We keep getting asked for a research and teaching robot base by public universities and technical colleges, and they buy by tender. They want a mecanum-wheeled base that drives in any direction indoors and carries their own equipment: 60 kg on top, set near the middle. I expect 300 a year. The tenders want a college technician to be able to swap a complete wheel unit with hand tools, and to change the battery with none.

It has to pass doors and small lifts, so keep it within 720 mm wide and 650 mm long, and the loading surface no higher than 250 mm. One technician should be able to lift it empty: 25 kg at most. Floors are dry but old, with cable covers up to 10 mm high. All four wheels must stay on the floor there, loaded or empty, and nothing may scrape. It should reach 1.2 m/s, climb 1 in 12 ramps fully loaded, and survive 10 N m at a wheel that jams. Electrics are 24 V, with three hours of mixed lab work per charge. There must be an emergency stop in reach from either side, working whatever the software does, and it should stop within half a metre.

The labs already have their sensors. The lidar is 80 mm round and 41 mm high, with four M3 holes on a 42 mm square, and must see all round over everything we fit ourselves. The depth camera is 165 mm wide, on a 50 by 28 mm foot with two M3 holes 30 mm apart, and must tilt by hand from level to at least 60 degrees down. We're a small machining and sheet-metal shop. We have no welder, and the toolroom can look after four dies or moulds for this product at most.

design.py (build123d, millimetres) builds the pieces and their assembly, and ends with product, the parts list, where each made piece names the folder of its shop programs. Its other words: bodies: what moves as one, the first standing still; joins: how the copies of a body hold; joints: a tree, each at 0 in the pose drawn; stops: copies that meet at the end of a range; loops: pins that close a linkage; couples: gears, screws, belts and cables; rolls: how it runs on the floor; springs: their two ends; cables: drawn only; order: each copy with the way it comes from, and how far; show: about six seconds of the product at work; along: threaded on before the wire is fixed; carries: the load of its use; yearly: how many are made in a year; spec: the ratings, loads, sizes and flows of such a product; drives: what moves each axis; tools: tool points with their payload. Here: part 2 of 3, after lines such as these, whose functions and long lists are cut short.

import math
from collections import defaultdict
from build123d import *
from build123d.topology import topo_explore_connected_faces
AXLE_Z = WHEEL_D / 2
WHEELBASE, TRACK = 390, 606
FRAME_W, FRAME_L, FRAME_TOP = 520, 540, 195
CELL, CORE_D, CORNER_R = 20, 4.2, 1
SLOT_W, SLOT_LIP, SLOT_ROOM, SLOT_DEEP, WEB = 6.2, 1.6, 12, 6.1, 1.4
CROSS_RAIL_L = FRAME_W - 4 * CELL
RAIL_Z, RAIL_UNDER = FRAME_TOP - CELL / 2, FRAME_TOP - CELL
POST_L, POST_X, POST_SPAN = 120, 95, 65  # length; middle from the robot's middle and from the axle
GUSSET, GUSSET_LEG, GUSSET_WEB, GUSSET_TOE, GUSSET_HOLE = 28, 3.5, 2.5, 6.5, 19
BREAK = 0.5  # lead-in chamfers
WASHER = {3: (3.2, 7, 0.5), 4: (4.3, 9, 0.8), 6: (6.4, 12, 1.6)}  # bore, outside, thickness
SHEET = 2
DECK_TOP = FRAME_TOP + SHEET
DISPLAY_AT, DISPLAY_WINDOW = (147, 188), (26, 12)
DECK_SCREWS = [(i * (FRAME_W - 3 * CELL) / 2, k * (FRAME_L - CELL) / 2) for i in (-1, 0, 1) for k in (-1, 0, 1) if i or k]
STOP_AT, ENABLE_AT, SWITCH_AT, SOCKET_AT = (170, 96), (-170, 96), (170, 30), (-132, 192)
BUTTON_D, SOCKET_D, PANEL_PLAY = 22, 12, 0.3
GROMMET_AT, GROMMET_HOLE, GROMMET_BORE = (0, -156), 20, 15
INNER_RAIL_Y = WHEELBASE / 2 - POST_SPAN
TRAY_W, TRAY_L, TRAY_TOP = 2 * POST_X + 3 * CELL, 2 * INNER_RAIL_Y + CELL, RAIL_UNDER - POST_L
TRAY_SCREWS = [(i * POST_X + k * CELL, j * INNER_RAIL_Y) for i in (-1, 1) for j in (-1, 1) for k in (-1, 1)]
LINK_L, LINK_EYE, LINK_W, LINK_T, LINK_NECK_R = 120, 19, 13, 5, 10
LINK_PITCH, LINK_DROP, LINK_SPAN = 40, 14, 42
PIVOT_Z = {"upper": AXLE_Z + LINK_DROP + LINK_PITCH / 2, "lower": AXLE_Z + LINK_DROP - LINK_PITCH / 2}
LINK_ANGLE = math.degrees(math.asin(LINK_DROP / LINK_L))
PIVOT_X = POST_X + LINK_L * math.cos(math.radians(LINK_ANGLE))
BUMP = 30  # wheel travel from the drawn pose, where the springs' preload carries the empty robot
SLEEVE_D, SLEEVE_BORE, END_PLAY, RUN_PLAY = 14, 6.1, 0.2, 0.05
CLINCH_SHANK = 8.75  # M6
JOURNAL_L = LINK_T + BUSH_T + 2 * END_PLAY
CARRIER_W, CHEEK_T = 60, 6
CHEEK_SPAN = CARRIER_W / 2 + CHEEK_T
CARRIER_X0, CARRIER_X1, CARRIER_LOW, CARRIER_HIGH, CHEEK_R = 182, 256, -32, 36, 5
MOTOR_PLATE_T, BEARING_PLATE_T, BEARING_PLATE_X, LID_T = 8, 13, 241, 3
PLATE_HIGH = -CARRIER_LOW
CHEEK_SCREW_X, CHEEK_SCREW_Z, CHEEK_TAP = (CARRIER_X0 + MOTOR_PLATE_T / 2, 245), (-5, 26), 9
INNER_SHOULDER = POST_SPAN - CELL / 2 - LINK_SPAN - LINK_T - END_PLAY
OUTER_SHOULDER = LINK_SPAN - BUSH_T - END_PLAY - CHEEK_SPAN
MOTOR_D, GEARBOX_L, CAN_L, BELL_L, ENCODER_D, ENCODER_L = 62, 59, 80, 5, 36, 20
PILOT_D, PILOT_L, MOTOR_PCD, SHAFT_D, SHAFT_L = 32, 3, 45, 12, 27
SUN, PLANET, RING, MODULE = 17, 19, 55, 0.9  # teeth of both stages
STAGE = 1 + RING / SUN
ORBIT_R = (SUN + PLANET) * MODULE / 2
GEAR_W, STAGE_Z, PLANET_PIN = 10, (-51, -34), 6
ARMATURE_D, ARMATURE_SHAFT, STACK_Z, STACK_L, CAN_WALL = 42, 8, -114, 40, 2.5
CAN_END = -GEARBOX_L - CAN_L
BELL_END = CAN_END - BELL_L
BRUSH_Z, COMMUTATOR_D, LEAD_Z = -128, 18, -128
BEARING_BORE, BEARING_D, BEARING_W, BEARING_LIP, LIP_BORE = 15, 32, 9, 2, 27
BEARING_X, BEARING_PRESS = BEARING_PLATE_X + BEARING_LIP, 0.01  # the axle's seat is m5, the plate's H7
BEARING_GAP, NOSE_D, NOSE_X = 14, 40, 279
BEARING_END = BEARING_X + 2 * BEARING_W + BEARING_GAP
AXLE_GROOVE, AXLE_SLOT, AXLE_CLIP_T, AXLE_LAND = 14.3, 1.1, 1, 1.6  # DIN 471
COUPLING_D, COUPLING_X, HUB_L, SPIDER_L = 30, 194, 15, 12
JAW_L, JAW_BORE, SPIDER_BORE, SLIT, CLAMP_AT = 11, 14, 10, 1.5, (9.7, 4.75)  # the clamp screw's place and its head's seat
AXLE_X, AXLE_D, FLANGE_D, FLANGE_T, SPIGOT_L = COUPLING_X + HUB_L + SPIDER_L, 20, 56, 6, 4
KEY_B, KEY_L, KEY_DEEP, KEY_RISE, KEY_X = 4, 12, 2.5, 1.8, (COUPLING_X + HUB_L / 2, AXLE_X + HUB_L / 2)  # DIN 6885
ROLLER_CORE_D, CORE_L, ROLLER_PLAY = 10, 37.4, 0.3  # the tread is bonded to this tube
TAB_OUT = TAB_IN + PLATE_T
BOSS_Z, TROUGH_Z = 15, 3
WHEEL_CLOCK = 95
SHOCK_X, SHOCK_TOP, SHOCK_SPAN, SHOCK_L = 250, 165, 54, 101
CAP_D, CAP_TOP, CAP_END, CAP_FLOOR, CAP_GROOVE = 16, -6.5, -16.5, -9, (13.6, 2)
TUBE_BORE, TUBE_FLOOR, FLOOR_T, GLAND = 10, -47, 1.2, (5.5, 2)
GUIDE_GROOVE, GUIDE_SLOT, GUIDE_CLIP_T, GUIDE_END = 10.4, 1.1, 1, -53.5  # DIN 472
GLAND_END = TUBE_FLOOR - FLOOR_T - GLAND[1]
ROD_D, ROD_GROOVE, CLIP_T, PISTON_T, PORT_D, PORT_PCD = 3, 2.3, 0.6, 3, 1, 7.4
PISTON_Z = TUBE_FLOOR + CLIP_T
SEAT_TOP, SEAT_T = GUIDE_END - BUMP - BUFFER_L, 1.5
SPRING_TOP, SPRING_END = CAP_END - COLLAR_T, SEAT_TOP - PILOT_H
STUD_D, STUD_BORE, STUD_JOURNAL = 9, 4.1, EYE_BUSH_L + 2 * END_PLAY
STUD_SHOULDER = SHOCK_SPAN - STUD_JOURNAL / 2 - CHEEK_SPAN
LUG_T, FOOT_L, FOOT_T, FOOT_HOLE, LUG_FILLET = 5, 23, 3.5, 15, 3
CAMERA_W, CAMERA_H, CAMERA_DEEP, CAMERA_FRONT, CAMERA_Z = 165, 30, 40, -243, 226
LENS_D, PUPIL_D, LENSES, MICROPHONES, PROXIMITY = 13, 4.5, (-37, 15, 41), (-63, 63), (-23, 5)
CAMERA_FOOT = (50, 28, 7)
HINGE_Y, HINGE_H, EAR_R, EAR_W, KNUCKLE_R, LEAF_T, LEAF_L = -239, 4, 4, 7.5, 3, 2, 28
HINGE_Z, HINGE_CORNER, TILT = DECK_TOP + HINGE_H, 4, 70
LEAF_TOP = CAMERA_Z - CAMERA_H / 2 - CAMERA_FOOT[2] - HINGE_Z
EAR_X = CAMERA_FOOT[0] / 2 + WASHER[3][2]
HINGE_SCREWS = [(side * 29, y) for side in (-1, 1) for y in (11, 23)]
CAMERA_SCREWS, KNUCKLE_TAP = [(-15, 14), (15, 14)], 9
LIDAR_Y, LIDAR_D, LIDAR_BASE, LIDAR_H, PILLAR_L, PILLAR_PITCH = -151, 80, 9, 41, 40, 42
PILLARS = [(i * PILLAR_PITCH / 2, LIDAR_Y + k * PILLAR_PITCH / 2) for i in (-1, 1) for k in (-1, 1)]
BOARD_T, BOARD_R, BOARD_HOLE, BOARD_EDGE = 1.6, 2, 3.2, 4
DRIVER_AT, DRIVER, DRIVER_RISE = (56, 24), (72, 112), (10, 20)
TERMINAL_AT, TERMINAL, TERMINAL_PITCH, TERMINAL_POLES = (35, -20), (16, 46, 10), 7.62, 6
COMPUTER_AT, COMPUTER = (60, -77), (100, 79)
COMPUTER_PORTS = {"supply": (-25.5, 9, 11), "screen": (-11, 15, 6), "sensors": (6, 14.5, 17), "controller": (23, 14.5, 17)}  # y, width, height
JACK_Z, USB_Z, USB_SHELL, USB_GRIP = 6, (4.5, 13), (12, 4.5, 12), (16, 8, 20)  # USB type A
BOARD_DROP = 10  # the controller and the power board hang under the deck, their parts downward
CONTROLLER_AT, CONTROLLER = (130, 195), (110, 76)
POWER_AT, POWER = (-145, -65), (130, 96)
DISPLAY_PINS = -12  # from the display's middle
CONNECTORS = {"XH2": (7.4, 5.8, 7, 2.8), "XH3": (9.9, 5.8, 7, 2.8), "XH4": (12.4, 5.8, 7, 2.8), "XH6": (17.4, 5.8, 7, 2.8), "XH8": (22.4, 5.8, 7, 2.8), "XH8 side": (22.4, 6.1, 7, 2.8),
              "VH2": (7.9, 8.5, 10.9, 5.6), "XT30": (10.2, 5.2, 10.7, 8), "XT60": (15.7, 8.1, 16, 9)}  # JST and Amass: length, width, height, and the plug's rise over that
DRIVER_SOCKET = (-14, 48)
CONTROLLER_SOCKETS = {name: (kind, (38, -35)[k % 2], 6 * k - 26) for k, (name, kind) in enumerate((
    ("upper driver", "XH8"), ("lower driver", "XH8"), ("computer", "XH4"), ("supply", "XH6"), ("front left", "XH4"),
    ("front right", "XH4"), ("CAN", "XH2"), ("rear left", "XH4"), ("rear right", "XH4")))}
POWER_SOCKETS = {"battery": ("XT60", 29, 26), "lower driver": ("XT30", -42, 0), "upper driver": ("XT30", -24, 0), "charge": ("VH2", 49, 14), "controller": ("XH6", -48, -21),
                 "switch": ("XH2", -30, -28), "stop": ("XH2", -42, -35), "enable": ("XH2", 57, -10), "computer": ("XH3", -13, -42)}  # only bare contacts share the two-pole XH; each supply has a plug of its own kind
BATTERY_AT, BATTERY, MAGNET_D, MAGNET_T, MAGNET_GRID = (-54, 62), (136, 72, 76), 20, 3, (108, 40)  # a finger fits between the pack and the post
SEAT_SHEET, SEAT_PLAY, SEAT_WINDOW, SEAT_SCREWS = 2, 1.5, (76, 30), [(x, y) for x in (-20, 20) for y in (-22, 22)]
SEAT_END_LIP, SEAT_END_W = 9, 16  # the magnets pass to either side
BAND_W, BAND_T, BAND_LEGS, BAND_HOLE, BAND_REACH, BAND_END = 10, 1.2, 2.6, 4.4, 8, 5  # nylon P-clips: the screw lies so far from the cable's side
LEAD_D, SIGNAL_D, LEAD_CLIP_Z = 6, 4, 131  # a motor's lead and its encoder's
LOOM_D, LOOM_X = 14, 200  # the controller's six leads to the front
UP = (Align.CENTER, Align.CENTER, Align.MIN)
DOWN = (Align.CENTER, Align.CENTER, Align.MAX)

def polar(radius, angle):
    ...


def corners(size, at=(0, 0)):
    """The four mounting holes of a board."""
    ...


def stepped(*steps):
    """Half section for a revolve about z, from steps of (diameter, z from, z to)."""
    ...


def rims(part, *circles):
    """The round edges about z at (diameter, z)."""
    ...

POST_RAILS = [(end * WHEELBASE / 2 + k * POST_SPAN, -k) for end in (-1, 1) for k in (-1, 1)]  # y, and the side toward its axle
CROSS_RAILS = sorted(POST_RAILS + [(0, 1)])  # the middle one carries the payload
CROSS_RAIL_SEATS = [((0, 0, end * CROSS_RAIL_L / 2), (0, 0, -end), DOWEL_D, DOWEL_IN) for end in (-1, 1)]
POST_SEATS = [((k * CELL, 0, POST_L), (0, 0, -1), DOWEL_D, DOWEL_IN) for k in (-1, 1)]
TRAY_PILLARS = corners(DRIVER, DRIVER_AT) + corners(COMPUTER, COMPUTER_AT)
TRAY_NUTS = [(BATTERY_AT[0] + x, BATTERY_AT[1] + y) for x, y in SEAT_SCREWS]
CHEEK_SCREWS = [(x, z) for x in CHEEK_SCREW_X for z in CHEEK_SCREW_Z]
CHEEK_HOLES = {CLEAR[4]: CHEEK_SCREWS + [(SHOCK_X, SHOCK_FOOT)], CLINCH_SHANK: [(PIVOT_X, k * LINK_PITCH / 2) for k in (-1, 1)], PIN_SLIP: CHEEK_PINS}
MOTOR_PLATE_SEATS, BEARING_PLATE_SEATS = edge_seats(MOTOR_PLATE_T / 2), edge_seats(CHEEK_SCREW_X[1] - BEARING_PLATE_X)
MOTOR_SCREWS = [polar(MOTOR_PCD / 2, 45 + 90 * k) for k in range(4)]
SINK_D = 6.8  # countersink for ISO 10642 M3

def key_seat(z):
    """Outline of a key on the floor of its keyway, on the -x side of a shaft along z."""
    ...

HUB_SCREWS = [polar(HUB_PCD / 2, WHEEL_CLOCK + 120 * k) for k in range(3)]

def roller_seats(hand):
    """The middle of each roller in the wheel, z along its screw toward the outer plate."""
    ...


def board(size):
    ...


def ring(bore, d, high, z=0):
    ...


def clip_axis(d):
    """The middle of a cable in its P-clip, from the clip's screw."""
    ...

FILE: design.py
def standoff(length):
    with BuildPart() as pillar:
        with BuildSketch():
            RegularPolygon(5.5 / 2, 6, major_radius=False)
        extrude(amount=length)
        revolve(stepped((3, -6, 0)), Axis.Z)
        revolve(stepped((3, length - 6, length)), Axis.Z, mode=Mode.SUBTRACT)
    return pillar.part


def bush(bore, d, length, flange, thickness):
    """Its flange stands on z = 0."""
    with BuildPart() as part:
        revolve(stepped((flange, 0, thickness), (d, thickness - length, 0)), Axis.Z)
        Hole(bore / 2)
    return part.part


def make_key():
    with BuildPart() as key:
        extrude(key_seat(0), KEY_B)
    return key.part


def clip(bore, d, thickness, gap):
    with BuildPart() as part:
        with BuildSketch():
            Circle(d / 2)
            Circle(bore / 2, mode=Mode.SUBTRACT)
            Rectangle(gap, d, align=(Align.CENTER, Align.MAX), mode=Mode.SUBTRACT)
        extrude(amount=thickness)
    return part.part


def o_ring(bore, cord):
    with BuildPart() as seal:
        Torus((bore + cord) / 2, cord / 2)
    return seal.part


def disc(d, z0, z1):
    with BuildPart() as part:
        revolve(stepped((d, z0, z1)), Axis.Z)
    return part.part


def make_grommet():
    with BuildPart() as grommet:
        revolve(stepped((GROMMET_HOLE + 5, 0, 2), (GROMMET_HOLE, -SHEET, 0), (GROMMET_HOLE + 5, -SHEET - 2, -SHEET)), Axis.Z)
        Hole(GROMMET_BORE / 2)
    return grommet.part


# ---------------------------------------------------------------- the gearmotor's parts
RING_Z, CAN_BORE = (-53, -19), MOTOR_D - 2 * CAN_WALL
OUTPUT_BEARING, OUTPUT_BEARING_Z = (SHAFT_D, 28, 8), (-17, -6)
MOTOR_BEARING, MOTOR_BEARING_Z = (ARMATURE_SHAFT, 22, 7), (-63, -142)
SENSOR_Z, GLAND_H = BELL_END - 10, 4


def make_gearbox_flange():
    with BuildPart() as flange:
        revolve(stepped((MOTOR_D, RING_Z[1], 0), (PILOT_D, 0, PILOT_L)), Axis.Z)
        chamfer(rims(flange, (MOTOR_D, RING_Z[1]), (MOTOR_D, 0), (PILOT_D, PILOT_L)), BREAK)
        Hole(OUTPUT_BEARING[1] / 2)
        with Locations(*MOTOR_SCREWS):
            Cylinder(5 / 2, 12, align=DOWN, mode=Mode.SUBTRACT)
    return flange.part


def make_ring_gear():
    return ring(RING * MODULE + END_PLAY, MOTOR_D, RING_Z[1] - RING_Z[0], RING_Z[0])


def make_motor_flange():
    with BuildPart() as flange:
        revolve(stepped((MOTOR_D, -GEARBOX_L, RING_Z[0]), (CAN_BORE, MOTOR_BEARING_Z[0], -GEARBOX_L)), Axis.Z)
        chamfer(rims(flange, (MOTOR_D, RING_Z[0])), BREAK)
        Hole(MOTOR_BEARING[1] / 2)
    return flange.part


def make_motor_can():
    with BuildPart() as can:
        revolve(stepped((MOTOR_D, CAN_END, -GEARBOX_L)), Axis.Z)
        with Locations(Location((0, 0, LEAD_Z), (-90, 0, 0))):
            Cylinder(5, MOTOR_D / 2 + GLAND_H, align=UP)  # gland of the leads
        revolve(stepped((CAN_BORE, CAN_END, -GEARBOX_L)), Axis.Z, mode=Mode.SUBTRACT)
    return can.part


def make_field_magnet():
    with BuildPart() as magnet:
        with BuildSketch(Plane.XZ):
            with Locations((ARMATURE_D / 2 + BREAK, STACK_Z - 4)):
                Rectangle((CAN_BORE - ARMATURE_D) / 2 - BREAK, STACK_L + 8, align=(Align.MIN, Align.MIN))
        revolve(axis=Axis.Z, revolution_arc=130)
    return magnet.part


def make_motor_bell():
    with BuildPart() as bell:
        revolve(stepped((MOTOR_D, BELL_END, CAN_END), (CAN_BORE, CAN_END, BRUSH_Z - 6)), Axis.Z)
        chamfer(rims(bell, (MOTOR_D, BELL_END)), BREAK)
        revolve(stepped((MOTOR_BEARING[1], MOTOR_BEARING_Z[1], BRUSH_Z), (ARMATURE_SHAFT + 2, BELL_END, BRUSH_Z)), Axis.Z, mode=Mode.SUBTRACT)
        with Locations((0, 0, BELL_END)):
            with PolarLocations(25, 2, 135):
                Cylinder(4, 2, align=UP, mode=Mode.SUBTRACT)
                with Locations((0, 0, BREAK)):
                    Cylinder(3, 2, align=UP)  # tie screws
            with PolarLocations(23, 2, 80):
                Cylinder(1.25, 4, align=UP, mode=Mode.SUBTRACT)
    return bell.part


def make_brush():
    with BuildPart() as brush:
        with Locations((0, 0, BRUSH_Z - 6)):
            Box(24, 6, 10, align=(Align.MIN, Align.CENTER, Align.MIN))
            Cylinder(COMMUTATOR_D / 2 + RUN_PLAY, 10, align=UP, mode=Mode.SUBTRACT)
    return brush.part


def make_armature():
    with BuildPart() as rotor:
        revolve(stepped((ARMATURE_D, STACK_Z, STACK_Z + STACK_L)), Axis.Z)
        with Locations((0, 0, STACK_Z)):
            with PolarLocations(ARMATURE_D / 2, 12):
                Box(8, 2, STACK_L, align=UP, mode=Mode.SUBTRACT)
        revolve(stepped((ARMATURE_SHAFT - RUN_PLAY, SENSOR_Z + 4, STAGE_Z[0]), (SUN * MODULE - END_PLAY, STAGE_Z[0], STAGE_Z[0] + GEAR_W),
                        (ARMATURE_D - 9, STACK_Z - 7, STACK_Z + STACK_L + 7), (COMMUTATOR_D, BRUSH_Z - 5, BRUSH_Z + 5)), Axis.Z)
    return rotor.part


def planet_carrier(z, shaft):
    """A disc over the planets at z, with their three pins."""
    with BuildPart() as carrier:
        revolve(stepped((2 * ORBIT_R + 2 * PLANET_PIN, z + GEAR_W + BREAK, z + GEAR_W + 5 - BREAK), shaft), Axis.Z)
        with Locations((0, 0, z)):
            with PolarLocations(ORBIT_R, 3):
                Cylinder((PLANET_PIN - RUN_PLAY) / 2, GEAR_W + 1, align=UP)
    return carrier.part


def make_first_carrier():
    return planet_carrier(STAGE_Z[0], (SUN * MODULE - END_PLAY, STAGE_Z[0] + GEAR_W + 1, STAGE_Z[1] + GEAR_W))


def make_output_shaft():
    with BuildPart() as shaft:
        add(planet_carrier(STAGE_Z[1], (SHAFT_D - 0.02, STAGE_Z[1] + GEAR_W + 1, SHAFT_L)))
        extrude(key_seat(KEY_X[0] - CARRIER_X0), KEY_B, mode=Mode.SUBTRACT)
    return shaft.part


def make_encoder_cap():
    with BuildPart() as cap:
        revolve(stepped((ENCODER_D, BELL_END - ENCODER_L, BELL_END)), Axis.Z)
        fillet(rims(cap, (ENCODER_D, BELL_END - ENCODER_L)), 1.5)
        with Locations(Location((0, 0, SENSOR_Z), (-90, 0, 0))):
            Cylinder(3, ENCODER_D / 2 + GLAND_H, align=UP)  # gland of its lead
        revolve(stepped((ENCODER_D - 3, BELL_END - ENCODER_L + 1.5, BELL_END)), Axis.Z, mode=Mode.SUBTRACT)
    return cap.part


# ---------------------------------------------------------------- bought equipment
def make_camera():
    """Its front lies at y = 0, its lenses' axes at z = 0."""
    wide, deep, high = CAMERA_FOOT
    with BuildPart() as camera:
        with BuildSketch(Plane.XZ):
            SlotOverall(CAMERA_W, CAMERA_H)
        extrude(amount=-CAMERA_DEEP)
        fillet(camera.edges().group_by(Axis.Y)[0] + camera.edges().group_by(Axis.Y)[-1], 1)
        with BuildSketch(Plane.XZ):
            SlotOverall(CAMERA_W - 5, CAMERA_H - 5)
        extrude(amount=-1, mode=Mode.SUBTRACT)
        with BuildSketch(Plane.XZ):
            with Locations(*[(x, 0) for x in LENSES]):
                Circle(LENS_D / 2)
            with Locations(*[(x, 0) for x in MICROPHONES]):
                Circle(1)
            with Locations(*[(PROXIMITY[0], k * PROXIMITY[1]) for k in (-1, 1)]):
                Circle(1.8)
        extrude(amount=-3, mode=Mode.SUBTRACT)
        with Locations((0, BREAK, -CAMERA_H / 2)):
            Box(wide, deep, high, align=(Align.CENTER, Align.MIN, Align.MAX))
        with Locations(*[(x, y + HINGE_Y - CAMERA_FRONT, -CAMERA_H / 2 - high) for x, y in CAMERA_SCREWS]):
            Cylinder(3 / 2, 6, align=UP, mode=Mode.SUBTRACT)
    return camera.part


def make_camera_lens():
    with BuildPart() as lens:
        Cylinder(LENS_D / 2, 1.5, align=UP)
        revolve(stepped((PUPIL_D, 1, 1.5)), Axis.Z, mode=Mode.SUBTRACT)
    return lens.part


def make_camera_trim():
    """The bright strip along each end."""
    with BuildPart() as trim:
        with BuildSketch(Plane.XZ.offset(-1)):
            Rectangle(CAMERA_H / 2 + 0.3, 3, align=(Align.MIN, Align.CENTER))
            Circle(CAMERA_H / 2, mode=Mode.SUBTRACT)
        extrude(amount=2 - CAMERA_DEEP)
    return trim.part


def make_lidar_base():
    with BuildPart() as base:
        Cylinder(LIDAR_D / 2, LIDAR_BASE, align=UP)
        chamfer(rims(base, (LIDAR_D, 0)), BREAK)
        with GridLocations(PILLAR_PITCH, PILLAR_PITCH, 2, 2):
            Cylinder(3 / 2, 7, align=UP, mode=Mode.SUBTRACT)
    return base.part


def make_lidar_hood():
    with BuildPart() as hood:
        with Locations((0, 0, LIDAR_BASE)):
            Cone(LIDAR_D / 2 - 0.3, LIDAR_D / 2 - 1, LIDAR_H - LIDAR_BASE, align=UP)
        fillet(hood.edges().group_by(Axis.Z)[-1], 3)
        revolve(stepped((LIDAR_D - 6, LIDAR_BASE, LIDAR_H - 3), (3, LIDAR_H - BREAK, LIDAR_H)), Axis.Z, mode=Mode.SUBTRACT)
    return hood.part


BARREL_L, STEM_D, BUTTON_TRAVEL, MUSHROOM_D = 14, 16, 3, 40
STOP_COLLAR, STOP_HEAD = (30, 6), (30, 9, 21, 29)  # diameter, height; neck diameter, its foot, the cap's underside, its top
ENABLE_COLLAR, ENABLE_FOOT, ENABLE_HEAD = (25, 13), (27, 4), (23, 16, 19, 25)
SWITCH_COLLAR, SWITCH_HEAD, SWITCH_DEEP, SWITCH_TAB = (25, 2.2), 2.5, 30, (2.8, 7)
CONTACTS, SOCKET_RIM = (24, 30, 26), 13.8


def button_body(collar):
    d, high = collar
    with BuildPart() as body:
        revolve(stepped((d, 0, high), (BUTTON_D, -BARREL_L, 0)), Axis.Z)
        chamfer(rims(body, (d, high)), 1)
        revolve(stepped((STEM_D + 0.3, -8 - BUTTON_TRAVEL, high)), Axis.Z, mode=Mode.SUBTRACT)
    return body.part


def make_enable_body():
    with BuildPart() as body:
        add(button_body(ENABLE_COLLAR))
        add(ring(BUTTON_D, *ENABLE_FOOT))
        chamfer(rims(body, ENABLE_FOOT), BREAK)
    return body.part


def mushroom(head):
    neck, foot, under, top = head
    with BuildPart() as knob:
        with BuildSketch(Plane.XZ):
            with BuildLine():
                Polyline((0, top), (0, -8), (STEM_D / 2, -8), (STEM_D / 2, foot), (neck / 2, foot), (neck / 2, under), (MUSHROOM_D / 2, under), (MUSHROOM_D / 2, top - 4))
                RadiusArc((MUSHROOM_D / 2, top - 4), (MUSHROOM_D / 2 - 7, top), -9)
                Line((MUSHROOM_D / 2 - 7, top), (0, top))
            make_face()
        revolve(axis=Axis.Z)
        with BuildSketch(Plane.XY.offset(top)):
            for start in (0, 120, 240):
                SlotArc(CenterArc((0, 0), 11, start, 80, mode=Mode.PRIVATE), 1.6)  # the way to twist it free
        extrude(amount=-BREAK, mode=Mode.SUBTRACT)
    return knob.part


def make_contact_block():
    with BuildPart() as block:
        with Locations((0, 0, -BARREL_L)):
            Box(*CONTACTS, align=DOWN)
        fillet(block.edges().filter_by(Axis.Z), 2)
    return block.part


def make_switch_body():
    with BuildPart() as body:
        add(button_body(SWITCH_COLLAR))
        revolve(stepped((BUTTON_D - 3, -SWITCH_DEEP, -BARREL_L)), Axis.Z)
        with Locations(*[(x, 0, -SWITCH_DEEP) for x in (-1.5, 1.5)]):
            Box(0.5, *SWITCH_TAB, align=DOWN)
    return body.part


def make_socket():
    with BuildPart() as socket:
        revolve(stepped((SOCKET_RIM, 0, 2), (SOCKET_D, -BARREL_L, 0)), Axis.Z)
        revolve(stepped((6.3, -8, 2)), Axis.Z, mode=Mode.SUBTRACT)
        revolve(stepped((2.5, -8, -2)), Axis.Z)
    return socket.part


def make_socket_cap():
    with BuildPart() as cap:
        revolve(stepped((16, 0, 6.5)), Axis.Z)
        fillet(rims(cap, (16, 6.5)), 1)
        with BuildSketch(Plane.XZ):
            with Locations((-10, 5)):
                Circle(5)  # the loop of its strap
                Circle(3, mode=Mode.SUBTRACT)
            with Locations((9, 5.5)):
                Rectangle(6, 2)  # finger tab
        extrude(amount=2.5, both=True)
        revolve(stepped((SOCKET_RIM - 0.4, 0, 2)), Axis.Z, mode=Mode.SUBTRACT)  # stretched over the socket's rim
    return cap.part


def make_terminal():
    """Six push-in poles along y. Their mouths and release slots face +x, so that a stacked driver is wired from the open side."""
    deep, wide, high = TERMINAL
    with BuildPart() as block:
        Box(deep, wide, high, align=UP)
        chamfer(block.edges().filter_by(Axis.Y).group_by(Axis.Z)[-1].sort_by(Axis.X)[-1], 2)
        with GridLocations(0, TERMINAL_PITCH, 1, TERMINAL_POLES):
            with Locations((deep / 2, 0, 4)):
                Box(10, 5, 5, mode=Mode.SUBTRACT)
            with Locations((deep / 2, 0, high - 1.7)):
                Box(10, 3, 1.6, mode=Mode.SUBTRACT)
    return block.part


def make_display():
    """On its pin header, its glass just under the deck's window."""
    rise = BOARD_DROP - SHEET - 4
    with BuildPart() as display:
        with Locations((0, DISPLAY_PINS, 0)):
            Box(10.2, 2.5, rise, align=UP)
        with Locations((0, 0, rise)):
            Box(27, 27, 1.2, align=UP)
            Box(26.7, 19, 3, align=UP)
    return display.part


def make_computer():
    """Carrier board with its ports along the inboard edge."""
    with BuildPart() as computer:
        add(board(COMPUTER))
        for y, wide, high in COMPUTER_PORTS.values():
            with Locations((-COMPUTER[0] / 2, y, BOARD_T)):
                Box(17, wide, high, align=(Align.MIN, Align.CENTER, Align.MIN))
        with Locations(*[port(name, z) for name in ("sensors", "controller") for z in USB_Z]):
            Box(USB_SHELL[0] - 0.04, USB_SHELL[1] - 0.04, USB_SHELL[2], align=DOWN, mode=Mode.SUBTRACT)  # its springs grip the plug
        with Locations(port("screen", 3)):
            Box(13.9, 4.5, 9, align=DOWN, mode=Mode.SUBTRACT)  # HDMI
        with Locations(port("supply", JACK_Z)):
            Cylinder((5.5 - 0.04) / 2, 10, align=DOWN, mode=Mode.SUBTRACT)
    return computer.part


def port(name, z):
    """The mouth of one of the computer's ports, z outward."""
    return Plane((-COMPUTER[0] / 2, COMPUTER_PORTS[name][0], BOARD_T + z), x_dir=(0, 1, 0), z_dir=(-1, 0, 0)).location


def make_usb_plug():
    with BuildPart() as plug:
        Box(*USB_GRIP, align=UP)
        fillet(plug.edges().filter_by(Axis.Z), 2)
        Box(*USB_SHELL, align=DOWN)
    return plug.part


def make_dc_plug():
    with BuildPart() as plug:
        revolve(stepped((5.5, -10, 0), (9, 0, USB_GRIP[2])), Axis.Z)
    return plug.part


def plug(kind):
    """In its socket's coordinates, with a rib that keys it."""
    long, wide, high, rise = CONNECTORS[kind]
    with BuildPart() as housing:
        with Locations((0, 0, 2)):
            Box(long - 1.6, wide - 1.6, high - 2, align=UP)
            with Locations((long / 2 - 2.5, wide / 4)):
                Box(1, wide / 2, high - 2, align=UP)
        with Locations((0, 0, high)):
            Box(long, wide, rise, align=UP)
    return housing.part


def socket(kind):
    with BuildPart() as header:
        Box(*CONNECTORS[kind][:3], align=UP)
        add(plug(kind), mode=Mode.SUBTRACT)
    return header.part


def make_computer_module():
    """The processor module under its finned sink and fan."""
    with BuildPart() as module:
        with Locations((6, 0, BOARD_T)):
            Box(70, 45, 6, align=UP)
            Box(58, 40, 22, align=UP)
            with Locations((0, 0, 22)):
                Cylinder(18, 7, align=DOWN, mode=Mode.SUBTRACT)
                with GridLocations(0, 5, 1, 7):
                    Box(58, 2.5, 12, align=DOWN, mode=Mode.SUBTRACT)
                Cylinder(8, 12, align=DOWN)
    return module.part


def make_battery():
    with BuildPart() as battery:
        Box(*BATTERY, align=UP)
        fillet(battery.edges().filter_by(Axis.X), 3)
        with Locations(Location((-BATTERY[0] / 2, 0, BATTERY[2] / 2), (0, -90, 0))):
            Cylinder(6, GLAND_H, align=UP)  # gland of its lead
    return battery.part


# ---------------------------------------------------------------- where each copy stands, what it moves with, and when it goes in
places, bodies = defaultdict(list), defaultdict(list, frame=[])
order, joins, joints, stops, loops, couples, springs, drives, tyres = [], [], [], [], [], [], [], [], []
X, Y, Z = Vector(1, 0, 0), Vector(0, 1, 0), Vector(0, 0, 1)


def listed(vector):
    return [round(v, 4) + 0 for v in vector]


def point(place, *at):
    return listed((place * Pos(*at or (0, 0, 0))).position)


def heading(place, way=Z):
    return listed((place * Pos(way)).position - place.position)


def stand(at, z, x=None):
    """A place with its z and x along these ways."""
    return Plane(at, x_dir=x, z_dir=z).location


def copy(piece, place, body="frame"):
    places[piece].append(place)
    bodies[body].append(f"{piece}-{len(places[piece])}")
    return bodies[body][-1]


def fit(steps, piece, spots, body="frame", way=Z, travel=30):
    """Copies of a piece, each put in from its own way; those that come the same way share a step."""
    spots = spots if isinstance(spots, list) else [spots]
    names, ways = [copy(piece, spot, body) for spot in spots], defaultdict(list)
    for name, spot in zip(names, spots):
        ways[tuple(heading(spot, way))].append(name)
    steps.extend({"put": some, "from": list(way), "travel": travel} for way, some in ways.items())
    return names


def bring(steps, name, built, way, travel):
    """A group that was built aside."""
    steps.extend([{"group": name, "steps": built}, {"put": ["@" + name], "from": listed(way), "travel": travel}])


def joint(name, kind, on, place, way=Z, **more):
    joints.append({"name": name, "type": kind, "on": on, "moves": name, "at": point(place), "axis": heading(place, way), **more})


def in_slot(steps, d, faces, along, travel):
    """Slot nuts under these places on a profile's face, slid in from its end."""
    fit(steps, f"Slot nut M{d}", [stand(point(face, 0, 0, -SLOT_LIP), heading(face), along) for face in faces], way=X, travel=travel)


def gusset_faces(gussets):
    """Where the gussets' holes meet the profiles: those of the x legs, and those of the z legs."""
    return [g * Pos(GUSSET_HOLE, 0, 0) for g in gussets], [g * stand((0, 0, GUSSET_HOLE), X) for g in gussets]


def screw_gussets(steps, faces):
    fit(steps, "Gusset screw", [face * Pos(0, 0, GUSSET_LEG) for face in faces], travel=35)


CORNERS = {"front left": (1, -1), "rear left": (1, 1), "front right": (-1, -1), "rear right": (-1, 1)}
corner_place = {name: Pos(0, end * WHEELBASE / 2, 0) * Rot(0, 0, 90 - 90 * side) for name, (side, end) in CORNERS.items()}
rail_gussets = {(y, side): stand((side * CROSS_RAIL_L / 2, y + k * CELL / 2, RAIL_Z), Y * k, X * -side) for y, k in CROSS_RAILS for side in (-1, 1)}
post_gussets = {(y, side): [stand((side * POST_X + k * 1.5 * CELL, y, RAIL_UNDER), -Z, X * k) for k in (-1, 1) if (y, side, k) != (POST_RAILS[0][0], -1, -1)]
                for y, _ in POST_RAILS for side in (-1, 1)}  # the front right post has its inner bracket only, which the wheel's load pulls on
shock_brackets = {(name, k): place * Pos(SHOCK_X, k * CHEEK_SPAN, RAIL_UNDER) * Rot(0, 0, 90 - 90 * k) for name, place in corner_place.items() for k in (-1, 1)}
deck_faces = [Pos(x, y, FRAME_TOP) for x, y in DECK_SCREWS]

# Each lead that moves with a carrier is clipped to the frame before its loop
lead_clips = {name: stand((side * (POST_X - 1.5 * CELL), end * INNER_RAIL_Y, LEAD_CLIP_Z), X * -side, -Z) for name, (side, end) in CORNERS.items()}
signal_clips = {name: stand((side * 18, -INNER_RAIL_Y, RAIL_UNDER), -Z, X * -side) if end < 0 else stand((35 + side * 35, FRAME_L / 2 - CELL, RAIL_Z), -Y, Z)
                for name, (side, end) in CORNERS.items()}

loom_clips = [stand((LOOM_X - BAND_REACH - LOOM_D / 2, y, RAIL_UNDER), -Z, -X) for y in (INNER_RAIL_Y, 0)]


def fit_dowels(steps, piece, host, place, seats, body="frame"):
    """Each is pressed to the floor of its seat."""
    spots = [place * stand(Vector(at) + Vector(way) * depth, -Vector(way)) for at, way, _, depth in seats]
    joins.extend([pin, host, "press"] for pin in fit(steps, piece, spots, body, travel=15))


def fit_clips(steps, d, faces):
    fit(steps, f"Cable clip {d}", [face * Pos(-BAND_REACH - d / 2, 0, 0) for face in faces], travel=15)
    fit(steps, "Washer M4", [face * Pos(0, 0, BAND_LEGS) for face in faces], travel=10)
    fit(steps, "Clip screw", [face * Pos(0, 0, BAND_LEGS + WASHER[4][2]) for face in faces], travel=15)


def side_rail(steps, side):
    fit(steps, "Side rail", stand((side * (FRAME_W / 2 - CELL), 0, RAIL_Z), Y * side, X * side))
    under = [b * stand((0, -FOOT_HOLE, 0), -Z) for b in shock_brackets.values() if b.position.X * side > 0]
    in_slot(steps, 5, gusset_faces([rail_gussets[y, side] for y, _ in CROSS_RAILS])[1] + under, Y, FRAME_L)
    in_slot(steps, 4, [face for face in deck_faces if face.position.X * side > 0], Y, FRAME_L)

def build_frame():
    side_rail(order, 1)
    for y, _ in CROSS_RAILS:
        steps, gussets = [], [rail_gussets[y, side] for side in (-1, 1)]
        place = stand((0, y, RAIL_Z), X, Y)
        rail, = fit(steps, "Cross rail", place)
        fit_dowels(steps, "Frame dowel", rail, place, CROSS_RAIL_SEATS)
        clips, loom = ([face for face in faces if abs(face.position.Y - y) <= CELL] for faces in (signal_clips.values(), loom_clips))
        in_slot(steps, 4, clips + [face for face in deck_faces if (face.position.X, face.position.Y) == (0, y)], X, CROSS_RAIL_L)
        for side in (-1, 1):
            in_slot(steps, 5, gusset_faces([rail_gussets[y, side], *post_gussets.get((y, side), [])])[0], X * side, CROSS_RAIL_L)
        in_slot(steps, 4, loom, X, CROSS_RAIL_L)
        fit_clips(steps, SIGNAL_D, clips)
        fit_clips(steps, LOOM_D, loom)
        fit(steps, "Gusset", gussets)
        screw_gussets(steps, gusset_faces(gussets)[0])
        bring(order, f"cross rail at {y:g}", steps, -X, 40)
        screw_gussets(order, gusset_faces(gussets[1:])[1])
    steps = []
    side_rail(steps, -1)
    bring(order, "right rail", steps, -X, 40)
    screw_gussets(order, gusset_faces([rail_gussets[y, -1] for y, _ in CROSS_RAILS])[1])


def swing(rise):
    """The links' angle from the drawn pose, with the wheel so much higher."""
    return LINK_ANGLE + math.degrees(math.asin((rise - LINK_DROP) / LINK_L))


def build_post(name, k):
    """A post with its two links; k is its side of the axle."""
    corner, steps, sleeves = corner_place[name], [], []
    y, side = point(corner, 0, k * POST_SPAN, 0)[1], CORNERS[name][0]
    place = corner * Pos(POST_X, k * POST_SPAN, TRAY_TOP)
    post, = fit(steps, "Post", place)
    fit_dowels(steps, "Frame dowel", post, place, POST_SEATS)
    faces = {level: corner * stand((POST_X, k * (POST_SPAN - CELL / 2), z), Y * -k) for level, z in PIVOT_Z.items()}
    in_slot(steps, 6, list(faces.values()), -Z, POST_L)
    in_slot(steps, 5, gusset_faces(post_gussets[y, side])[1], Z, POST_L)
    if abs(y) == INNER_RAIL_Y:
        in_slot(steps, 4, [lead_clips[name]], -Z, POST_L)
        fit_clips(steps, LEAD_D, [lead_clips[name]])
    fit(steps, "Gusset", post_gussets[y, side], way=X)
    screw_gussets(steps, gusset_faces(post_gussets[y, side])[1])
    fit(steps, "Inner sleeve", list(faces.values()))
    for level, face in faces.items():
        body, built = f"{name} {level} link {'fore' if k * side < 0 else 'aft'}", []
        link = corner * stand((POST_X, k * (LINK_SPAN + LINK_T), PIVOT_Z[level]), Y * -k, (PIVOT_X - POST_X, 0, -LINK_DROP))
        arm, = fit(built, "Link", link, body)
        joins.extend([liner, arm, "press"] for liner in fit(built, "Link bush", [link * Pos(x, 0, LINK_T) for x in (0, LINK_L)], body, travel=10))  # sold oversize for an H7 hole, and drawn as fitted
        bring(steps, body, built, heading(face), 20)
        outer = corner * stand((PIVOT_X, k * CHEEK_SPAN, PIVOT_Z[level] - LINK_DROP), Y * k)
        sleeves.append(outer)
        if (level, k * side) == ("upper", -1):
            joint(body, "hinge", "frame", corner * Pos(POST_X, k * LINK_SPAN, PIVOT_Z[level]), -Y, range=[0, swing(BUMP)])
            joints[-1]["name"] = f"{name} suspension"
            joint(f"{name} carrier", "hinge", body, outer)
        else:
            joint(body, "hinge", "frame", link)
            loops.append({"between": [body, f"{name} carrier"], "at": point(outer), "axis": heading(outer)})
    fit(steps, "Pivot washer", [face * Pos(0, 0, INNER_SHOULDER + JOURNAL_L) for face in faces.values()])
    fit(steps, "Inner pivot screw", [face * Pos(0, 0, INNER_SHOULDER + JOURNAL_L + WASHER[6][2]) for face in faces.values()])
    fit(steps, "Outer sleeve", sleeves, f"{name} carrier", -Z, 15)
    bring(order, f"{name} post {k}", steps, -Z, 40)
    screw_gussets(order, gusset_faces(post_gussets[y, side])[0])
    return sleeves


def build_gearmotor(name, steps, face):
    carrier, wheel, rotor, stage = (f"{name} {part}" for part in ("carrier", "wheel", "armature", "first stage"))
    fixed = {piece: copy(piece, face, carrier) for piece in ("Gearbox flange", "Ring gear", "Motor flange", "Motor can", "Motor bell", "Encoder cap", "Encoder board")}
    parts = list(fixed.values())
    parts += [copy(piece, face * Rot(0, 0, turn), carrier) for piece in ("Field magnet", "Brush") for turn in (0, 180)]
    parts += [copy("Output bearing", face * Pos(0, 0, z), carrier) for z in OUTPUT_BEARING_Z]
    parts += [copy("Armature bearing", face * Pos(0, 0, z), carrier) for z in MOTOR_BEARING_Z]
    armature, first, output = copy("Armature", face, rotor), copy("First carrier", face, stage), copy("Output shaft", face, wheel)
    parts += [armature, first, output, copy("Encoder magnet", face, rotor)]
    forward = Z * CORNERS[name][0]  # all four wheels count forward as positive
    joint(wheel, "hinge", carrier, face * Pos(0, 0, TRACK / 2 - CARRIER_X0), forward)
    joint(stage, "hinge", carrier, face * Pos(0, 0, STAGE_Z[0]), forward)
    joint(rotor, "hinge", carrier, face * Pos(0, 0, STACK_Z), forward)
    couples.append({"follows": stage, "drive": wheel, "ratio": STAGE, "between": [first, output], "unit": True})
    couples.append({"follows": rotor, "drive": stage, "ratio": STAGE, "between": [armature, first], "unit": True})
    for n, (body, pins, z) in enumerate(zip((stage, wheel), (first, output), STAGE_Z)):
        for k in range(3):
            planet, pin = f"{name} planet {3 * n + k + 1}", face * Pos(*polar(ORBIT_R, 120 * k), z)
            parts.append(copy("Planet", pin, planet))
            joint(planet, "hinge", body, pin * Pos(0, 0, GEAR_W / 2), forward)
            couples.append({"follows": planet, "drive": body, "ratio": -RING / PLANET, "between": [parts[-1], pins], "unit": True})
    drives.append({"joint": wheel, "by": [fixed["Motor can"], output], "rated": 4, "peak": 10, "speed": 1050})
    steps.append({"put": parts})
    return output


def build_carrier(name, pivots):
    corner, carrier, wheel, steps, built = corner_place[name], f"{name} carrier", f"{name} wheel", [], []
    axis = corner * stand((0, 0, AXLE_Z), X, Y)  # z along the axle, y up
    face = axis * Pos(0, 0, CARRIER_X0)
    output = build_gearmotor(name, steps, face)
    plate, = fit(steps, "Motor plate", face, carrier, travel=50)
    fit_dowels(steps, "Carrier dowel", plate, face, MOTOR_PLATE_SEATS, carrier)
    fit(steps, "Motor screw", [face * Pos(x, y, MOTOR_PLATE_T) for x, y in MOTOR_SCREWS], carrier)
    fit(steps, "Key", axis * Pos(0, 0, KEY_X[0]), wheel, -X)
    ends = [axis * Pos(0, 0, COUPLING_X), axis * Pos(0, 0, AXLE_X + HUB_L) * Rot(180, 0, 0)]
    hubs = [copy("Coupling", end, wheel) for end in ends]
    steps.append({"put": [*hubs, copy("Coupling spider", ends[0] * Pos(0, 0, HUB_L), wheel)], "from": heading(axis), "travel": 30})
    plate, = fit(built, "Bearing plate", axis * Pos(0, 0, BEARING_PLATE_X), carrier)
    fit_dowels(built, "Carrier dowel", plate, axis * Pos(0, 0, BEARING_PLATE_X), BEARING_PLATE_SEATS, carrier)
    inners = []
    for x in (BEARING_X, BEARING_END - BEARING_W):
        if inners:
            fit(built, "Bearing spacer", axis * Pos(0, 0, x - BEARING_GAP), wheel, travel=35)
        inners.append(copy("Wheel bearing inner ring", axis * Pos(0, 0, x), wheel))
        built.append({"put": [copy("Wheel bearing outer ring", axis * Pos(0, 0, x), carrier), inners[-1]], "from": heading(axis), "travel": 40})
    circlip, = fit(built, "Circlip", axis * Pos(0, 0, BEARING_END), carrier, travel=10)
    axle, = fit(built, "Axle", axis, wheel, travel=65)
    keeper, = fit(built, "Axle circlip", axis * Pos(0, 0, BEARING_X - AXLE_CLIP_T), wheel, -Z, 25)
    joins.extend([*[[inner, axle, "press"] for inner in inners], [circlip, plate, "snap"], [keeper, axle, "snap"], [hubs[0], output, "clamp"], [hubs[1], axle, "clamp"]])
    fit(built, "Key", axis * Pos(0, 0, KEY_X[1]), wheel, -X)
    bring(steps, f"{name} axle", built, heading(axis), 30)
    fit(steps, "Coupling screw", [end * stand((*CLAMP_AT, HUB_L / 2), Y) for end in ends], wheel, travel=25)
    for k in (-1, 1):
        built = []
        cheek, = fit(built, "Cheek", corner * stand((0, k * CARRIER_W / 2 + (k + 1) * CHEEK_T / 2, AXLE_Z), -Y, X), carrier)
        nuts = [corner * stand((x, k * CARRIER_W / 2, AXLE_Z + z), Y * -k) for x, z in CHEEK_HOLES[CLINCH_SHANK]]
        joins.extend([nut, cheek, "press"] for nut in fit(built, "Pivot nut", nuts, carrier, travel=10))
        bring(steps, f"{name} cheek {k}", built, heading(corner, Y * k), 20)
        fit(steps, "Cheek screw", [corner * stand((x, k * CHEEK_SPAN, AXLE_Z + z), Y * k) for x, z in CHEEK_SCREWS], carrier, travel=20)
    top = corner * Pos(0, 0, AXLE_Z + PLATE_HIGH + LID_T)
    fit(steps, "Carrier top", top, carrier)
    fit(steps, "Top screw", [top * Pos(x, 0, (6.72 - SINK_D) / 2) for x in CHEEK_SCREW_X], carrier, travel=15)
    order.extend([{"group": carrier, "steps": steps}, {"put": ["@" + carrier], "path": [heading(corner, X * -6), [0, 0, -90]]}])  # its screw heads pass inboard of the shocks' sleeves
    fit(order, "Pivot washer", [pivot * Pos(0, 0, OUTER_SHOULDER + JOURNAL_L) for pivot in pivots], carrier, travel=10)
    fit(order, "Pivot screw", [pivot * Pos(0, 0, OUTER_SHOULDER + JOURNAL_L + WASHER[6][2]) for pivot in pivots], carrier)


def fit_eye(steps, piece, place, centre, body, **how):
    """A shock's cap or lower eye, with its bush."""
    end, = fit(steps, piece, place, body, **how)
    joins.append([*fit(steps, "Eye bush", centre * Rot(90, 0, 0), body, travel=10), end, "press"])  # squeezed in, and drawn as fitted


def build_shock(name, k):
    """It is hung from the rail before the carrier comes, while a straight driver reaches its bracket's screw."""
    corner, carrier, steps, built = corner_place[name], f"{name} carrier", [], []
    which = "fore" if k * CORNERS[name][0] < 0 else "aft"
    shock, plunger = f"{name} shock {which}", f"{name} shock rod {which}"
    top = corner * Pos(SHOCK_X, k * SHOCK_SPAN, SHOCK_TOP)
    foot = top * Pos(0, 0, -SHOCK_L)
    tube, = fit(steps, "Shock cylinder", top, shock)
    fit(steps, "Rod seal", top * Pos(0, 0, GLAND_END + GLAND[1] / 2), shock, -Z, 15)
    guide, = fit(steps, "Shock guide", top, shock, -Z, 10)
    keeper, = fit(steps, "Guide circlip", top * Pos(0, 0, GUIDE_END - GUIDE_CLIP_T), shock, -Z, 10)
    rod, = fit(built, "Shock rod", top, plunger)
    clips = fit(built, "Piston clip", top * Pos(0, 0, PISTON_Z - CLIP_T), plunger, Y, 8)
    fit(built, "Shock piston", top * Pos(0, 0, PISTON_Z), plunger, travel=10)
    clips += fit(built, "Piston clip", top * Pos(0, 0, PISTON_Z + PISTON_T), plunger, Y, 8)
    bring(steps, plunger, built, Z, SHOCK_L)
    fit(steps, "Shock collar", top, shock, travel=20)
    built = []
    fit_eye(built, "Shock cap", top, top, shock)
    fit(built, "Cap seal", top * Pos(0, 0, CAP_FLOOR - CAP_GROOVE[1] / 2), shock, -Z, 10)
    bring(steps, f"{shock} cap", built, Z, 15)  # after the oil is poured in, and the rod pumped until no bubbles rise
    buffer, = fit(steps, "Shock buffer", top * Pos(0, 0, SEAT_TOP), plunger, -Z, 20)
    spring, = fit(steps, "Shock spring", top * Pos(0, 0, SPRING_END), plunger, -Z, 80)
    fit(steps, "Spring seat", top, plunger, -Z, 15)
    fit_eye(steps, "Shock eye", foot, foot, plunger, way=-Z, travel=15)
    joins.extend([[keeper, tube, "snap"], *[[one, rod, "snap"] for one in clips]])
    springs.append({"copy": spring, "from": [shock, point(top, 0, 0, SPRING_TOP)], "to": [plunger, point(top, 0, 0, SPRING_END)]})
    joint(shock, "hinge", "frame", top, Y)
    joint(plunger, "slide", shock, top * Pos(0, 0, PISTON_Z))
    loops.append({"between": [plunger, carrier], "at": point(foot), "axis": heading(foot, Y)})
    if which == "fore":
        stops.extend([{"joint": f"{name} suspension", "at": 0, "between": [clips[0], tube]}, {"joint": f"{name} suspension", "at": swing(BUMP), "between": [buffer, guide]}])
    upper, lower = (corner * stand((SHOCK_X, k * CHEEK_SPAN, z), Y * k) for z in (SHOCK_TOP, SHOCK_TOP - SHOCK_L))
    stud = STUD_SHOULDER + STUD_JOURNAL
    fit(steps, "Shock sleeve", upper, way=-Z, travel=15)
    fit(steps, "Shock sleeve", lower, carrier, -Z, 15)
    fit(steps, "Shock bracket", shock_brackets[name, k], way=-Y)
    fit(steps, "Shock screw", upper * stand((0, 0, -LUG_T), -Z), travel=45)
    fit(steps, "Washer M4", upper * Pos(0, 0, stud), travel=15)
    fit(steps, "Lock nut M4", upper * Pos(0, 0, stud + WASHER[4][2]), travel=15)
    bring(order, shock, steps, -Z, 20)
    fit(order, "Bracket screw", shock_brackets[name, k] * stand((0, -FOOT_HOLE, -FOOT_T), -Z), travel=35)
    return lower * Pos(0, 0, stud)


def build_corner(name):
    pivots = build_post(name, -1) + build_post(name, 1)
    studs = [build_shock(name, k) for k in (-1, 1)]
    build_carrier(name, pivots)
    fit(order, "Washer M4", studs, f"{name} carrier", travel=10)
    fit(order, "Shock screw", [stud * Pos(0, 0, WASHER[4][2]) for stud in studs], f"{name} carrier", travel=40)


def build_wheel(name):
    side, end = CORNERS[name]
    hand, wheel, steps, rollers = -side * end, f"{name} wheel", [], []  # the top rollers point at the robot's middle
    centre = corner_place[name] * stand((TRACK / 2, 0, AXLE_Z), X, Y)
    hub, plate = centre * Rot(0, 0, WHEEL_CLOCK), "Wheel plate right" if hand > 0 else "Wheel plate left"
    fit(steps, "Wheel spacer", hub, wheel)
    fit(steps, plate, [hub, hub * Rot(180, 0, 0)], wheel)
    for n, seat in enumerate(roller_seats(hand), 1):
        roller, seat, built = f"{name} roller {n}", hub * seat, []
        (core,), ends = fit(built, "Roller core", seat, roller), [seat, seat * Rot(180, 0, 0)]
        rollers += fit(built, "Roller", seat, roller, travel=40)
        joins.append([rollers[-1], core, "overmould"])
        joins.extend([liner, core, "press"] for liner in fit(built, "Roller sleeve", [end * Pos(0, 0, CORE_L / 2) for end in ends], roller, travel=12))  # sold oversize for an H7 hole, and drawn as fitted
        fit(built, "Roller spindle", seat, wheel, travel=45)
        bring(steps, roller, built, heading(seat, X), 25)
        fit(steps, "Roller screw", seat * Pos(0, 0, TAB_OUT), wheel, travel=55)
        fit(steps, "Lock nut M3", seat * Rot(180, 0, 0) * Pos(0, 0, TAB_OUT), wheel, travel=15)
        joint(roller, "hinge", wheel, seat)
    bring(order, wheel, steps, heading(centre), 30)
    fit(order, "Wheel screw", [centre * Pos(x, y, BOSS_Z) for x, y in HUB_SCREWS], wheel, travel=50)
    tyres.append([wheel, *rollers])


LEVELS = ("lower", "upper")
tray_top, deck_top = Pos(0, 0, TRAY_TOP), Pos(0, 0, DECK_TOP)
driver_places = [tray_top * Pos(*DRIVER_AT, z) for z in (DRIVER_RISE[0], sum(DRIVER_RISE) + BOARD_T)]
computer_place = tray_top * Pos(*COMPUTER_AT, DRIVER_RISE[0])
controller_place, power_place = (deck_top * Pos(*at, -BOARD_DROP) * Rot(0, 180, 0) for at in (CONTROLLER_AT, POWER_AT))
battery_place = tray_top * Pos(*BATTERY_AT, SEAT_SHEET + MAGNET_T)
camera_place, hinge_place = Pos(0, CAMERA_FRONT, CAMERA_Z), Pos(0, HINGE_Y, HINGE_Z)
lidar_place = deck_top * Pos(0, LIDAR_Y, PILLAR_L)


def holes(place, size, z=0):
    return [place * Pos(x, y, z) for x, y in corners(size)]


mouths = {}  # where each cable leaves its plug


def connect(steps, board_copy, name, kind, place, plugged=True):
    joins.append([*fit(steps, f"Socket {kind}", place, way=Y if "side" in kind else Z, travel=15), board_copy, "solder"])
    if plugged:
        fit(steps, f"Plug {kind}", place, travel=15)
        mouths[name] = (place * Pos(0, 0, sum(CONNECTORS[kind][2:]))).position


def build_tray():
    steps = []
    tray, = fit(steps, "Tray", tray_top)
    joins.extend([nut, tray, "press"] for nut in fit(steps, "Seat nut", [stand((x, y, TRAY_TOP - SHEET), -Z) for x, y in TRAY_NUTS], travel=10))
    fit(steps, "Battery seat", tray_top * Pos(*BATTERY_AT))
    fit(steps, "Short screw", [tray_top * Pos(*BATTERY_AT) * Pos(x, y, SEAT_SHEET) for x, y in SEAT_SCREWS], travel=15)
    fit(steps, f"Standoff {DRIVER_RISE[0]}", [stand((x, y, TRAY_TOP + DRIVER_RISE[0]), -Z) for x, y in TRAY_PILLARS], way=-Z, travel=15)
    fit(steps, "Short screw", [stand((x, y, TRAY_TOP - SHEET), -Z) for x, y in TRAY_PILLARS], travel=15)
    for level, place in zip(LEVELS, driver_places):
        if level == "upper":
            fit(steps, f"Standoff {DRIVER_RISE[1]}", [hole * Rot(180, 0, 0) for hole in holes(place, DRIVER)], way=-Z, travel=15)
        built = []
        driver, = fit(built, "Driver board", place)
        joins.append([*fit(built, "Terminal block", place * Pos(*TERMINAL_AT, BOARD_T)), driver, "solder"])
        connect(built, driver, f"{level} driver", "XH8 side", place * stand((*DRIVER_SOCKET, BOARD_T + CONNECTORS["XH8 side"][1] / 2), Y, -X))
        bring(steps, f"{level} driver", built, Z, 40)
    fit(steps, "Lock nut M3", holes(driver_places[1], DRIVER, BOARD_T), travel=15)
    computer = copy("Computer", computer_place)
    steps.append({"put": [computer, copy("Computer module", computer_place)], "from": [0, 0, 1], "travel": 40})
    fit(steps, "Lock nut M3", holes(computer_place, COMPUTER, BOARD_T), travel=15)
    for name, piece, at in (("supply", "DC plug", port("supply", JACK_Z)), ("camera", "USB plug", port("sensors", USB_Z[0])),
                            ("lidar", "USB plug", port("sensors", USB_Z[1])), ("controller", "USB plug", port("controller", USB_Z[1]))):
        joins.append([*fit(steps, piece, computer_place * at, travel=20), computer, "press"])  # held by the ports' spring contacts, and pulled by hand
        mouths[f"computer to {name}"] = (computer_place * at * Pos(0, 0, USB_GRIP[2])).position
    bring(order, "tray", steps, -Z, 60)
    fit(order, "Tray screw", [stand((x, y, TRAY_TOP - SHEET), -Z) for x, y in TRAY_SCREWS], travel=15)


def build_deck():
    steps = []
    deck, = fit(steps, "Deck", Pos(0, 0, FRAME_TOP))
    for name, place, size, sockets in (("controller", controller_place, CONTROLLER, CONTROLLER_SOCKETS), ("power", power_place, POWER, POWER_SOCKETS)):
        joins.extend([post, deck, "press"] for post in fit(steps, "Clinch standoff", holes(place, size, -BOARD_DROP), way=-Z))
        built = []
        card, = fit(built, f"{name.title()} board", place)
        for to, (kind, x, y) in sockets.items():
            connect(built, card, f"{name} to {to}", kind, place * Pos(x, y, BOARD_T), to != "CAN")
        if name == "controller":
            joins.append([*fit(built, "Display", deck_top * Pos(*DISPLAY_AT, -BOARD_DROP)), card, "solder"])
        bring(steps, name, built, -Z, 30)
        fit(steps, "Short screw", holes(place, size, BOARD_T), travel=15)
    for name, at in (("Stop", STOP_AT), ("Enable", ENABLE_AT), ("Switch", SWITCH_AT)):
        place, button = deck_top * Pos(*at), f"{name.lower()} button"
        body, head = copy(f"{name} body", place), copy(f"{name} head", place, button)
        steps.append({"put": [body, head], "from": [0, 0, 1], "travel": 40})
        fit(steps, f"{name} nut", place, way=-Z, travel=40)
        if name != "Switch":
            fit(steps, f"{name} contacts", place, way=-Z)
        joint(button, "slide", "frame", place, -Z, range=[0, BUTTON_TRAVEL], holds_by=[head, body])
    socket, = fit(steps, "Charge socket", deck_top * Pos(*SOCKET_AT))
    fit(steps, "Socket nut", deck_top * Pos(*SOCKET_AT), way=-Z)
    joins.append([*fit(steps, "Socket cap", deck_top * Pos(*SOCKET_AT) * Rot(0, 0, 40)), socket, "press"])  # stretched on, and lifted by its tab for charging
    joins.append([*fit(steps, "Grommet", deck_top * Pos(*GROMMET_AT)), deck, "snap"])
    built = [{"put": [copy("Lidar base", lidar_place), copy("Lidar hood", lidar_place)]}]
    fit(built, "Lidar pillar", [stand((x, y, DECK_TOP + PILLAR_L), -Z) for x, y in PILLARS], travel=15)
    bring(steps, "lidar", built, Z, 20)
    fit(steps, "Short screw", [stand((x, y, FRAME_TOP), -Z) for x, y in PILLARS], travel=15)
    base, = fit(steps, "Hinge base", hinge_place)
    fit(steps, "Hinge screw", [hinge_place * Pos(x, y, LEAF_T - HINGE_H) for x, y in HINGE_SCREWS], travel=15)
    fit(steps, "Lock nut M3", [stand((x, HINGE_Y + y, FRAME_TOP), -Z) for x, y in HINGE_SCREWS], travel=15)
    parts = [copy("Camera", camera_place, "camera tilt")] + [copy("Camera lens", camera_place * stand((x, 3, 0), -Y), "camera tilt") for x in LENSES]
    parts += [copy("Camera trim", camera_place * Rot(0, turn, 0) * Pos((CAMERA_W - CAMERA_H) / 2, 0, 0), "camera tilt") for turn in (0, 180)]
    built = [{"put": parts}]
    leaf, = fit(built, "Hinge leaf", hinge_place, "camera tilt", -Z)
    fit(built, "Short screw", [hinge_place * stand((x, y, LEAF_TOP - LEAF_T), -Z) for x, y in CAMERA_SCREWS], "camera tilt", travel=15)
    bring(steps, "camera", built, Z, 20)
    fit(steps, "Friction washer", [hinge_place * stand((side * CAMERA_FOOT[0] / 2, 0, 0), X * side, -Y) for side in (-1, 1)], way=X, travel=15)
    ears = [hinge_place * stand((side * (EAR_X + EAR_W), 0, 0), X * side) for side in (-1, 1)]
    washers = fit(steps, "Wave washer", ears, "camera tilt", travel=10)
    fit(steps, "Tilt screw", [ear * Pos(0, 0, WASHER[3][2]) for ear in ears], "camera tilt", travel=20)
    joint("camera tilt", "hinge", "frame", hinge_place, X, range=[0, TILT], holds_by=[washers[0], base])
    stops.extend([{"joint": "camera tilt", "at": 0, "between": [leaf, base]}, {"joint": "camera tilt", "at": TILT, "between": [leaf, deck]}])
    bring(order, "deck", steps, Z, 60)
    fit(order, "Washer M4", [face * Pos(0, 0, SHEET) for face in deck_faces], travel=10)
    fit(order, "Deck screw", [face * Pos(0, 0, SHEET + WASHER[4][2]) for face in deck_faces], travel=15)


def build_battery():
    steps = []
    battery, = fit(steps, "Battery", battery_place)
    spots = [battery_place * Pos(i * MAGNET_GRID[0] / 2, k * MAGNET_GRID[1] / 2, -MAGNET_T) for i in (-1, 1) for k in (-1, 1)]
    for magnet in fit(steps, "Battery magnet", spots, way=-Z, travel=10):
        joins.extend([[magnet, battery, "glue"], [magnet, "Battery seat-1", "magnet"]])
    order.extend([{"group": "battery", "steps": steps}, {"put": ["@battery"], "path": [[0, 0, SEAT_END_LIP - SEAT_SHEET - MAGNET_T + BREAK], [-FRAME_W / 2 - BATTERY[0] / 2, 0, 0]]}])


build_frame()
for corner_name in CORNERS:
    build_corner(corner_name)
for corner_name in CORNERS:
    build_wheel(corner_name)
build_tray()
build_deck()
build_battery()

# ---------------------------------------------------------------- harness
# Rails
#   24 V battery    LiFePO4 pack (29 V when full), protected at 40 A, two silicone wires of 4 mm2 to an XT60, through the 30 A fuse of the power board
#   24 V motors     from the battery through the stop relay (30 A); two silicone wires of 2.5 mm2 from an XT30 to each driver, 20 A peak; the controller holds their sum to 28 A
#   24 V switched   from the battery through a 3 A fuse and the main switch, 1.7 A at most: both converters and the stop chain
#   stop chain      from the switched rail through both stops: the stop relay's coil, the 47 ohm precharge of the motor rail (0.6 A, 0.4 s), and the drivers' enable
#   12 V            converter on the power board, 3 A, by a three-pole XH: the computer and its fan, 2.5 A at most with the camera and the lidar, which it feeds at 5 V by USB
#   5 V             converter on the power board, 1 A: the controller, the encoders and the controller's 3.3 V regulator
#   charge          29 V 3 A from the deck's socket by a VH plug, through a 5 A fuse and a diode to the battery
# Loads and inputs
#   right motors    lower driver, channels A (front) and B (rear); left motors: upper driver. 4.2 A rated, 10 A peak, lead 2 x 1 mm2
#   braking         a changeover relay for each motor, on its driver. At rest it parts the motor from its bridge and shorts it through 1.5 ohm: 9 A from full speed,
#                   and the loaded robot stops in 0.4 m. It drops with either stop, the main switch, the supply, or over 31 V on the motor rail. There is no holding brake: on 1 in 12 it creeps at under 0.2 m/s
#   encoders        one timer input of the controller each, four-core lead
#   drivers         eight-core lead from the controller: four PWM, enable, two current senses, ground
#   both stops      their NC contacts are in series in the stop chain, a two-core lead each to the power board. The chain opens the stop relay and, by a gate, the brake relays, without software
#   restart         six-core lead from the power board: the controller sees the chain and the motor rail, and closes the stop relay only on a new command, once the rail is precharged
#   camera, lidar   USB ports of the computer, through the grommet; the controller has a third. The inertial sensor and the display are on the controller
SIGNAL_Z, BUTTON_Z, SENSOR_LEAD_Z, POWER_Z = 161, (154, 147), (132, 124), (150, 132)  # the harness runs in layers under the deck
LOOP_X, USB_X = (129, 119), (-23, -31)
BOW_OUT, BOW_RISE, BOW_R = 7, 28, 20  # the front motors' leads rise in a loop
WIRE_D, PACK_WIRE_D, POLES = 3.6, 4.5, ((-1, "red plastic"), (1, "black plastic"))
LOOM = {"upper driver": 240, "supply": 300, "lower driver": 180, "computer": 0, "front left": 60, "front right": 120}  # each lead's place round the clips' middle
CAMERA_SLACK = (-40, -190, 14)  # the camera's lead lies in a loop of this radius behind it: 150 long, of which full tilt takes 120
cables = []


def cable(d, finish, start, *legs, free=()):
    """A run from a point by legs that each change x, y or z; its corners are bent at over three diameters. free: a loose end, through (body, point, way)."""
    spots = [Vector(start)]
    for leg in legs:
        spots.append(Vector([leg.get(axis, value) for axis, value in zip("xyz", spots[-1])]))
    ways = [(b - a).normalized() for a, b in zip(spots, spots[1:])]
    through = [(spots[0], ways[0])]
    for spot, before, after in zip(spots[1:], ways, ways[1:]):
        reach = 3.2 * d * math.tan(math.radians(before.get_angle(after)) / 2)
        through += [(spot - before * reach, before), (spot + after * reach, after)]
    through.append((spots[-1], ways[-1]))
    through = [["frame", listed(at), listed(way)] for at, way in through]
    cables.append({"d": d, "finish": finish, "through": through + [[body, listed(at), listed(way)] for body, at, way in free]})


def to(end, *axes):
    """Legs that reach a point along these axes in turn."""
    return [{axis: getattr(end, axis.upper())} for axis in axes]


def loom(name):
    """Legs from a socket of the controller to the first clip: outboard of the rear posts, and well clear of the rear motors' leads."""
    x, z = polar(LOOM_D / 3, LOOM[name])
    held = (loom_clips[0] * clip_axis(LOOM_D)).position
    return {"z": SIGNAL_Z}, {"x": held.X + x}, {"y": held.Y + BAND_W, "z": held.Z + z}
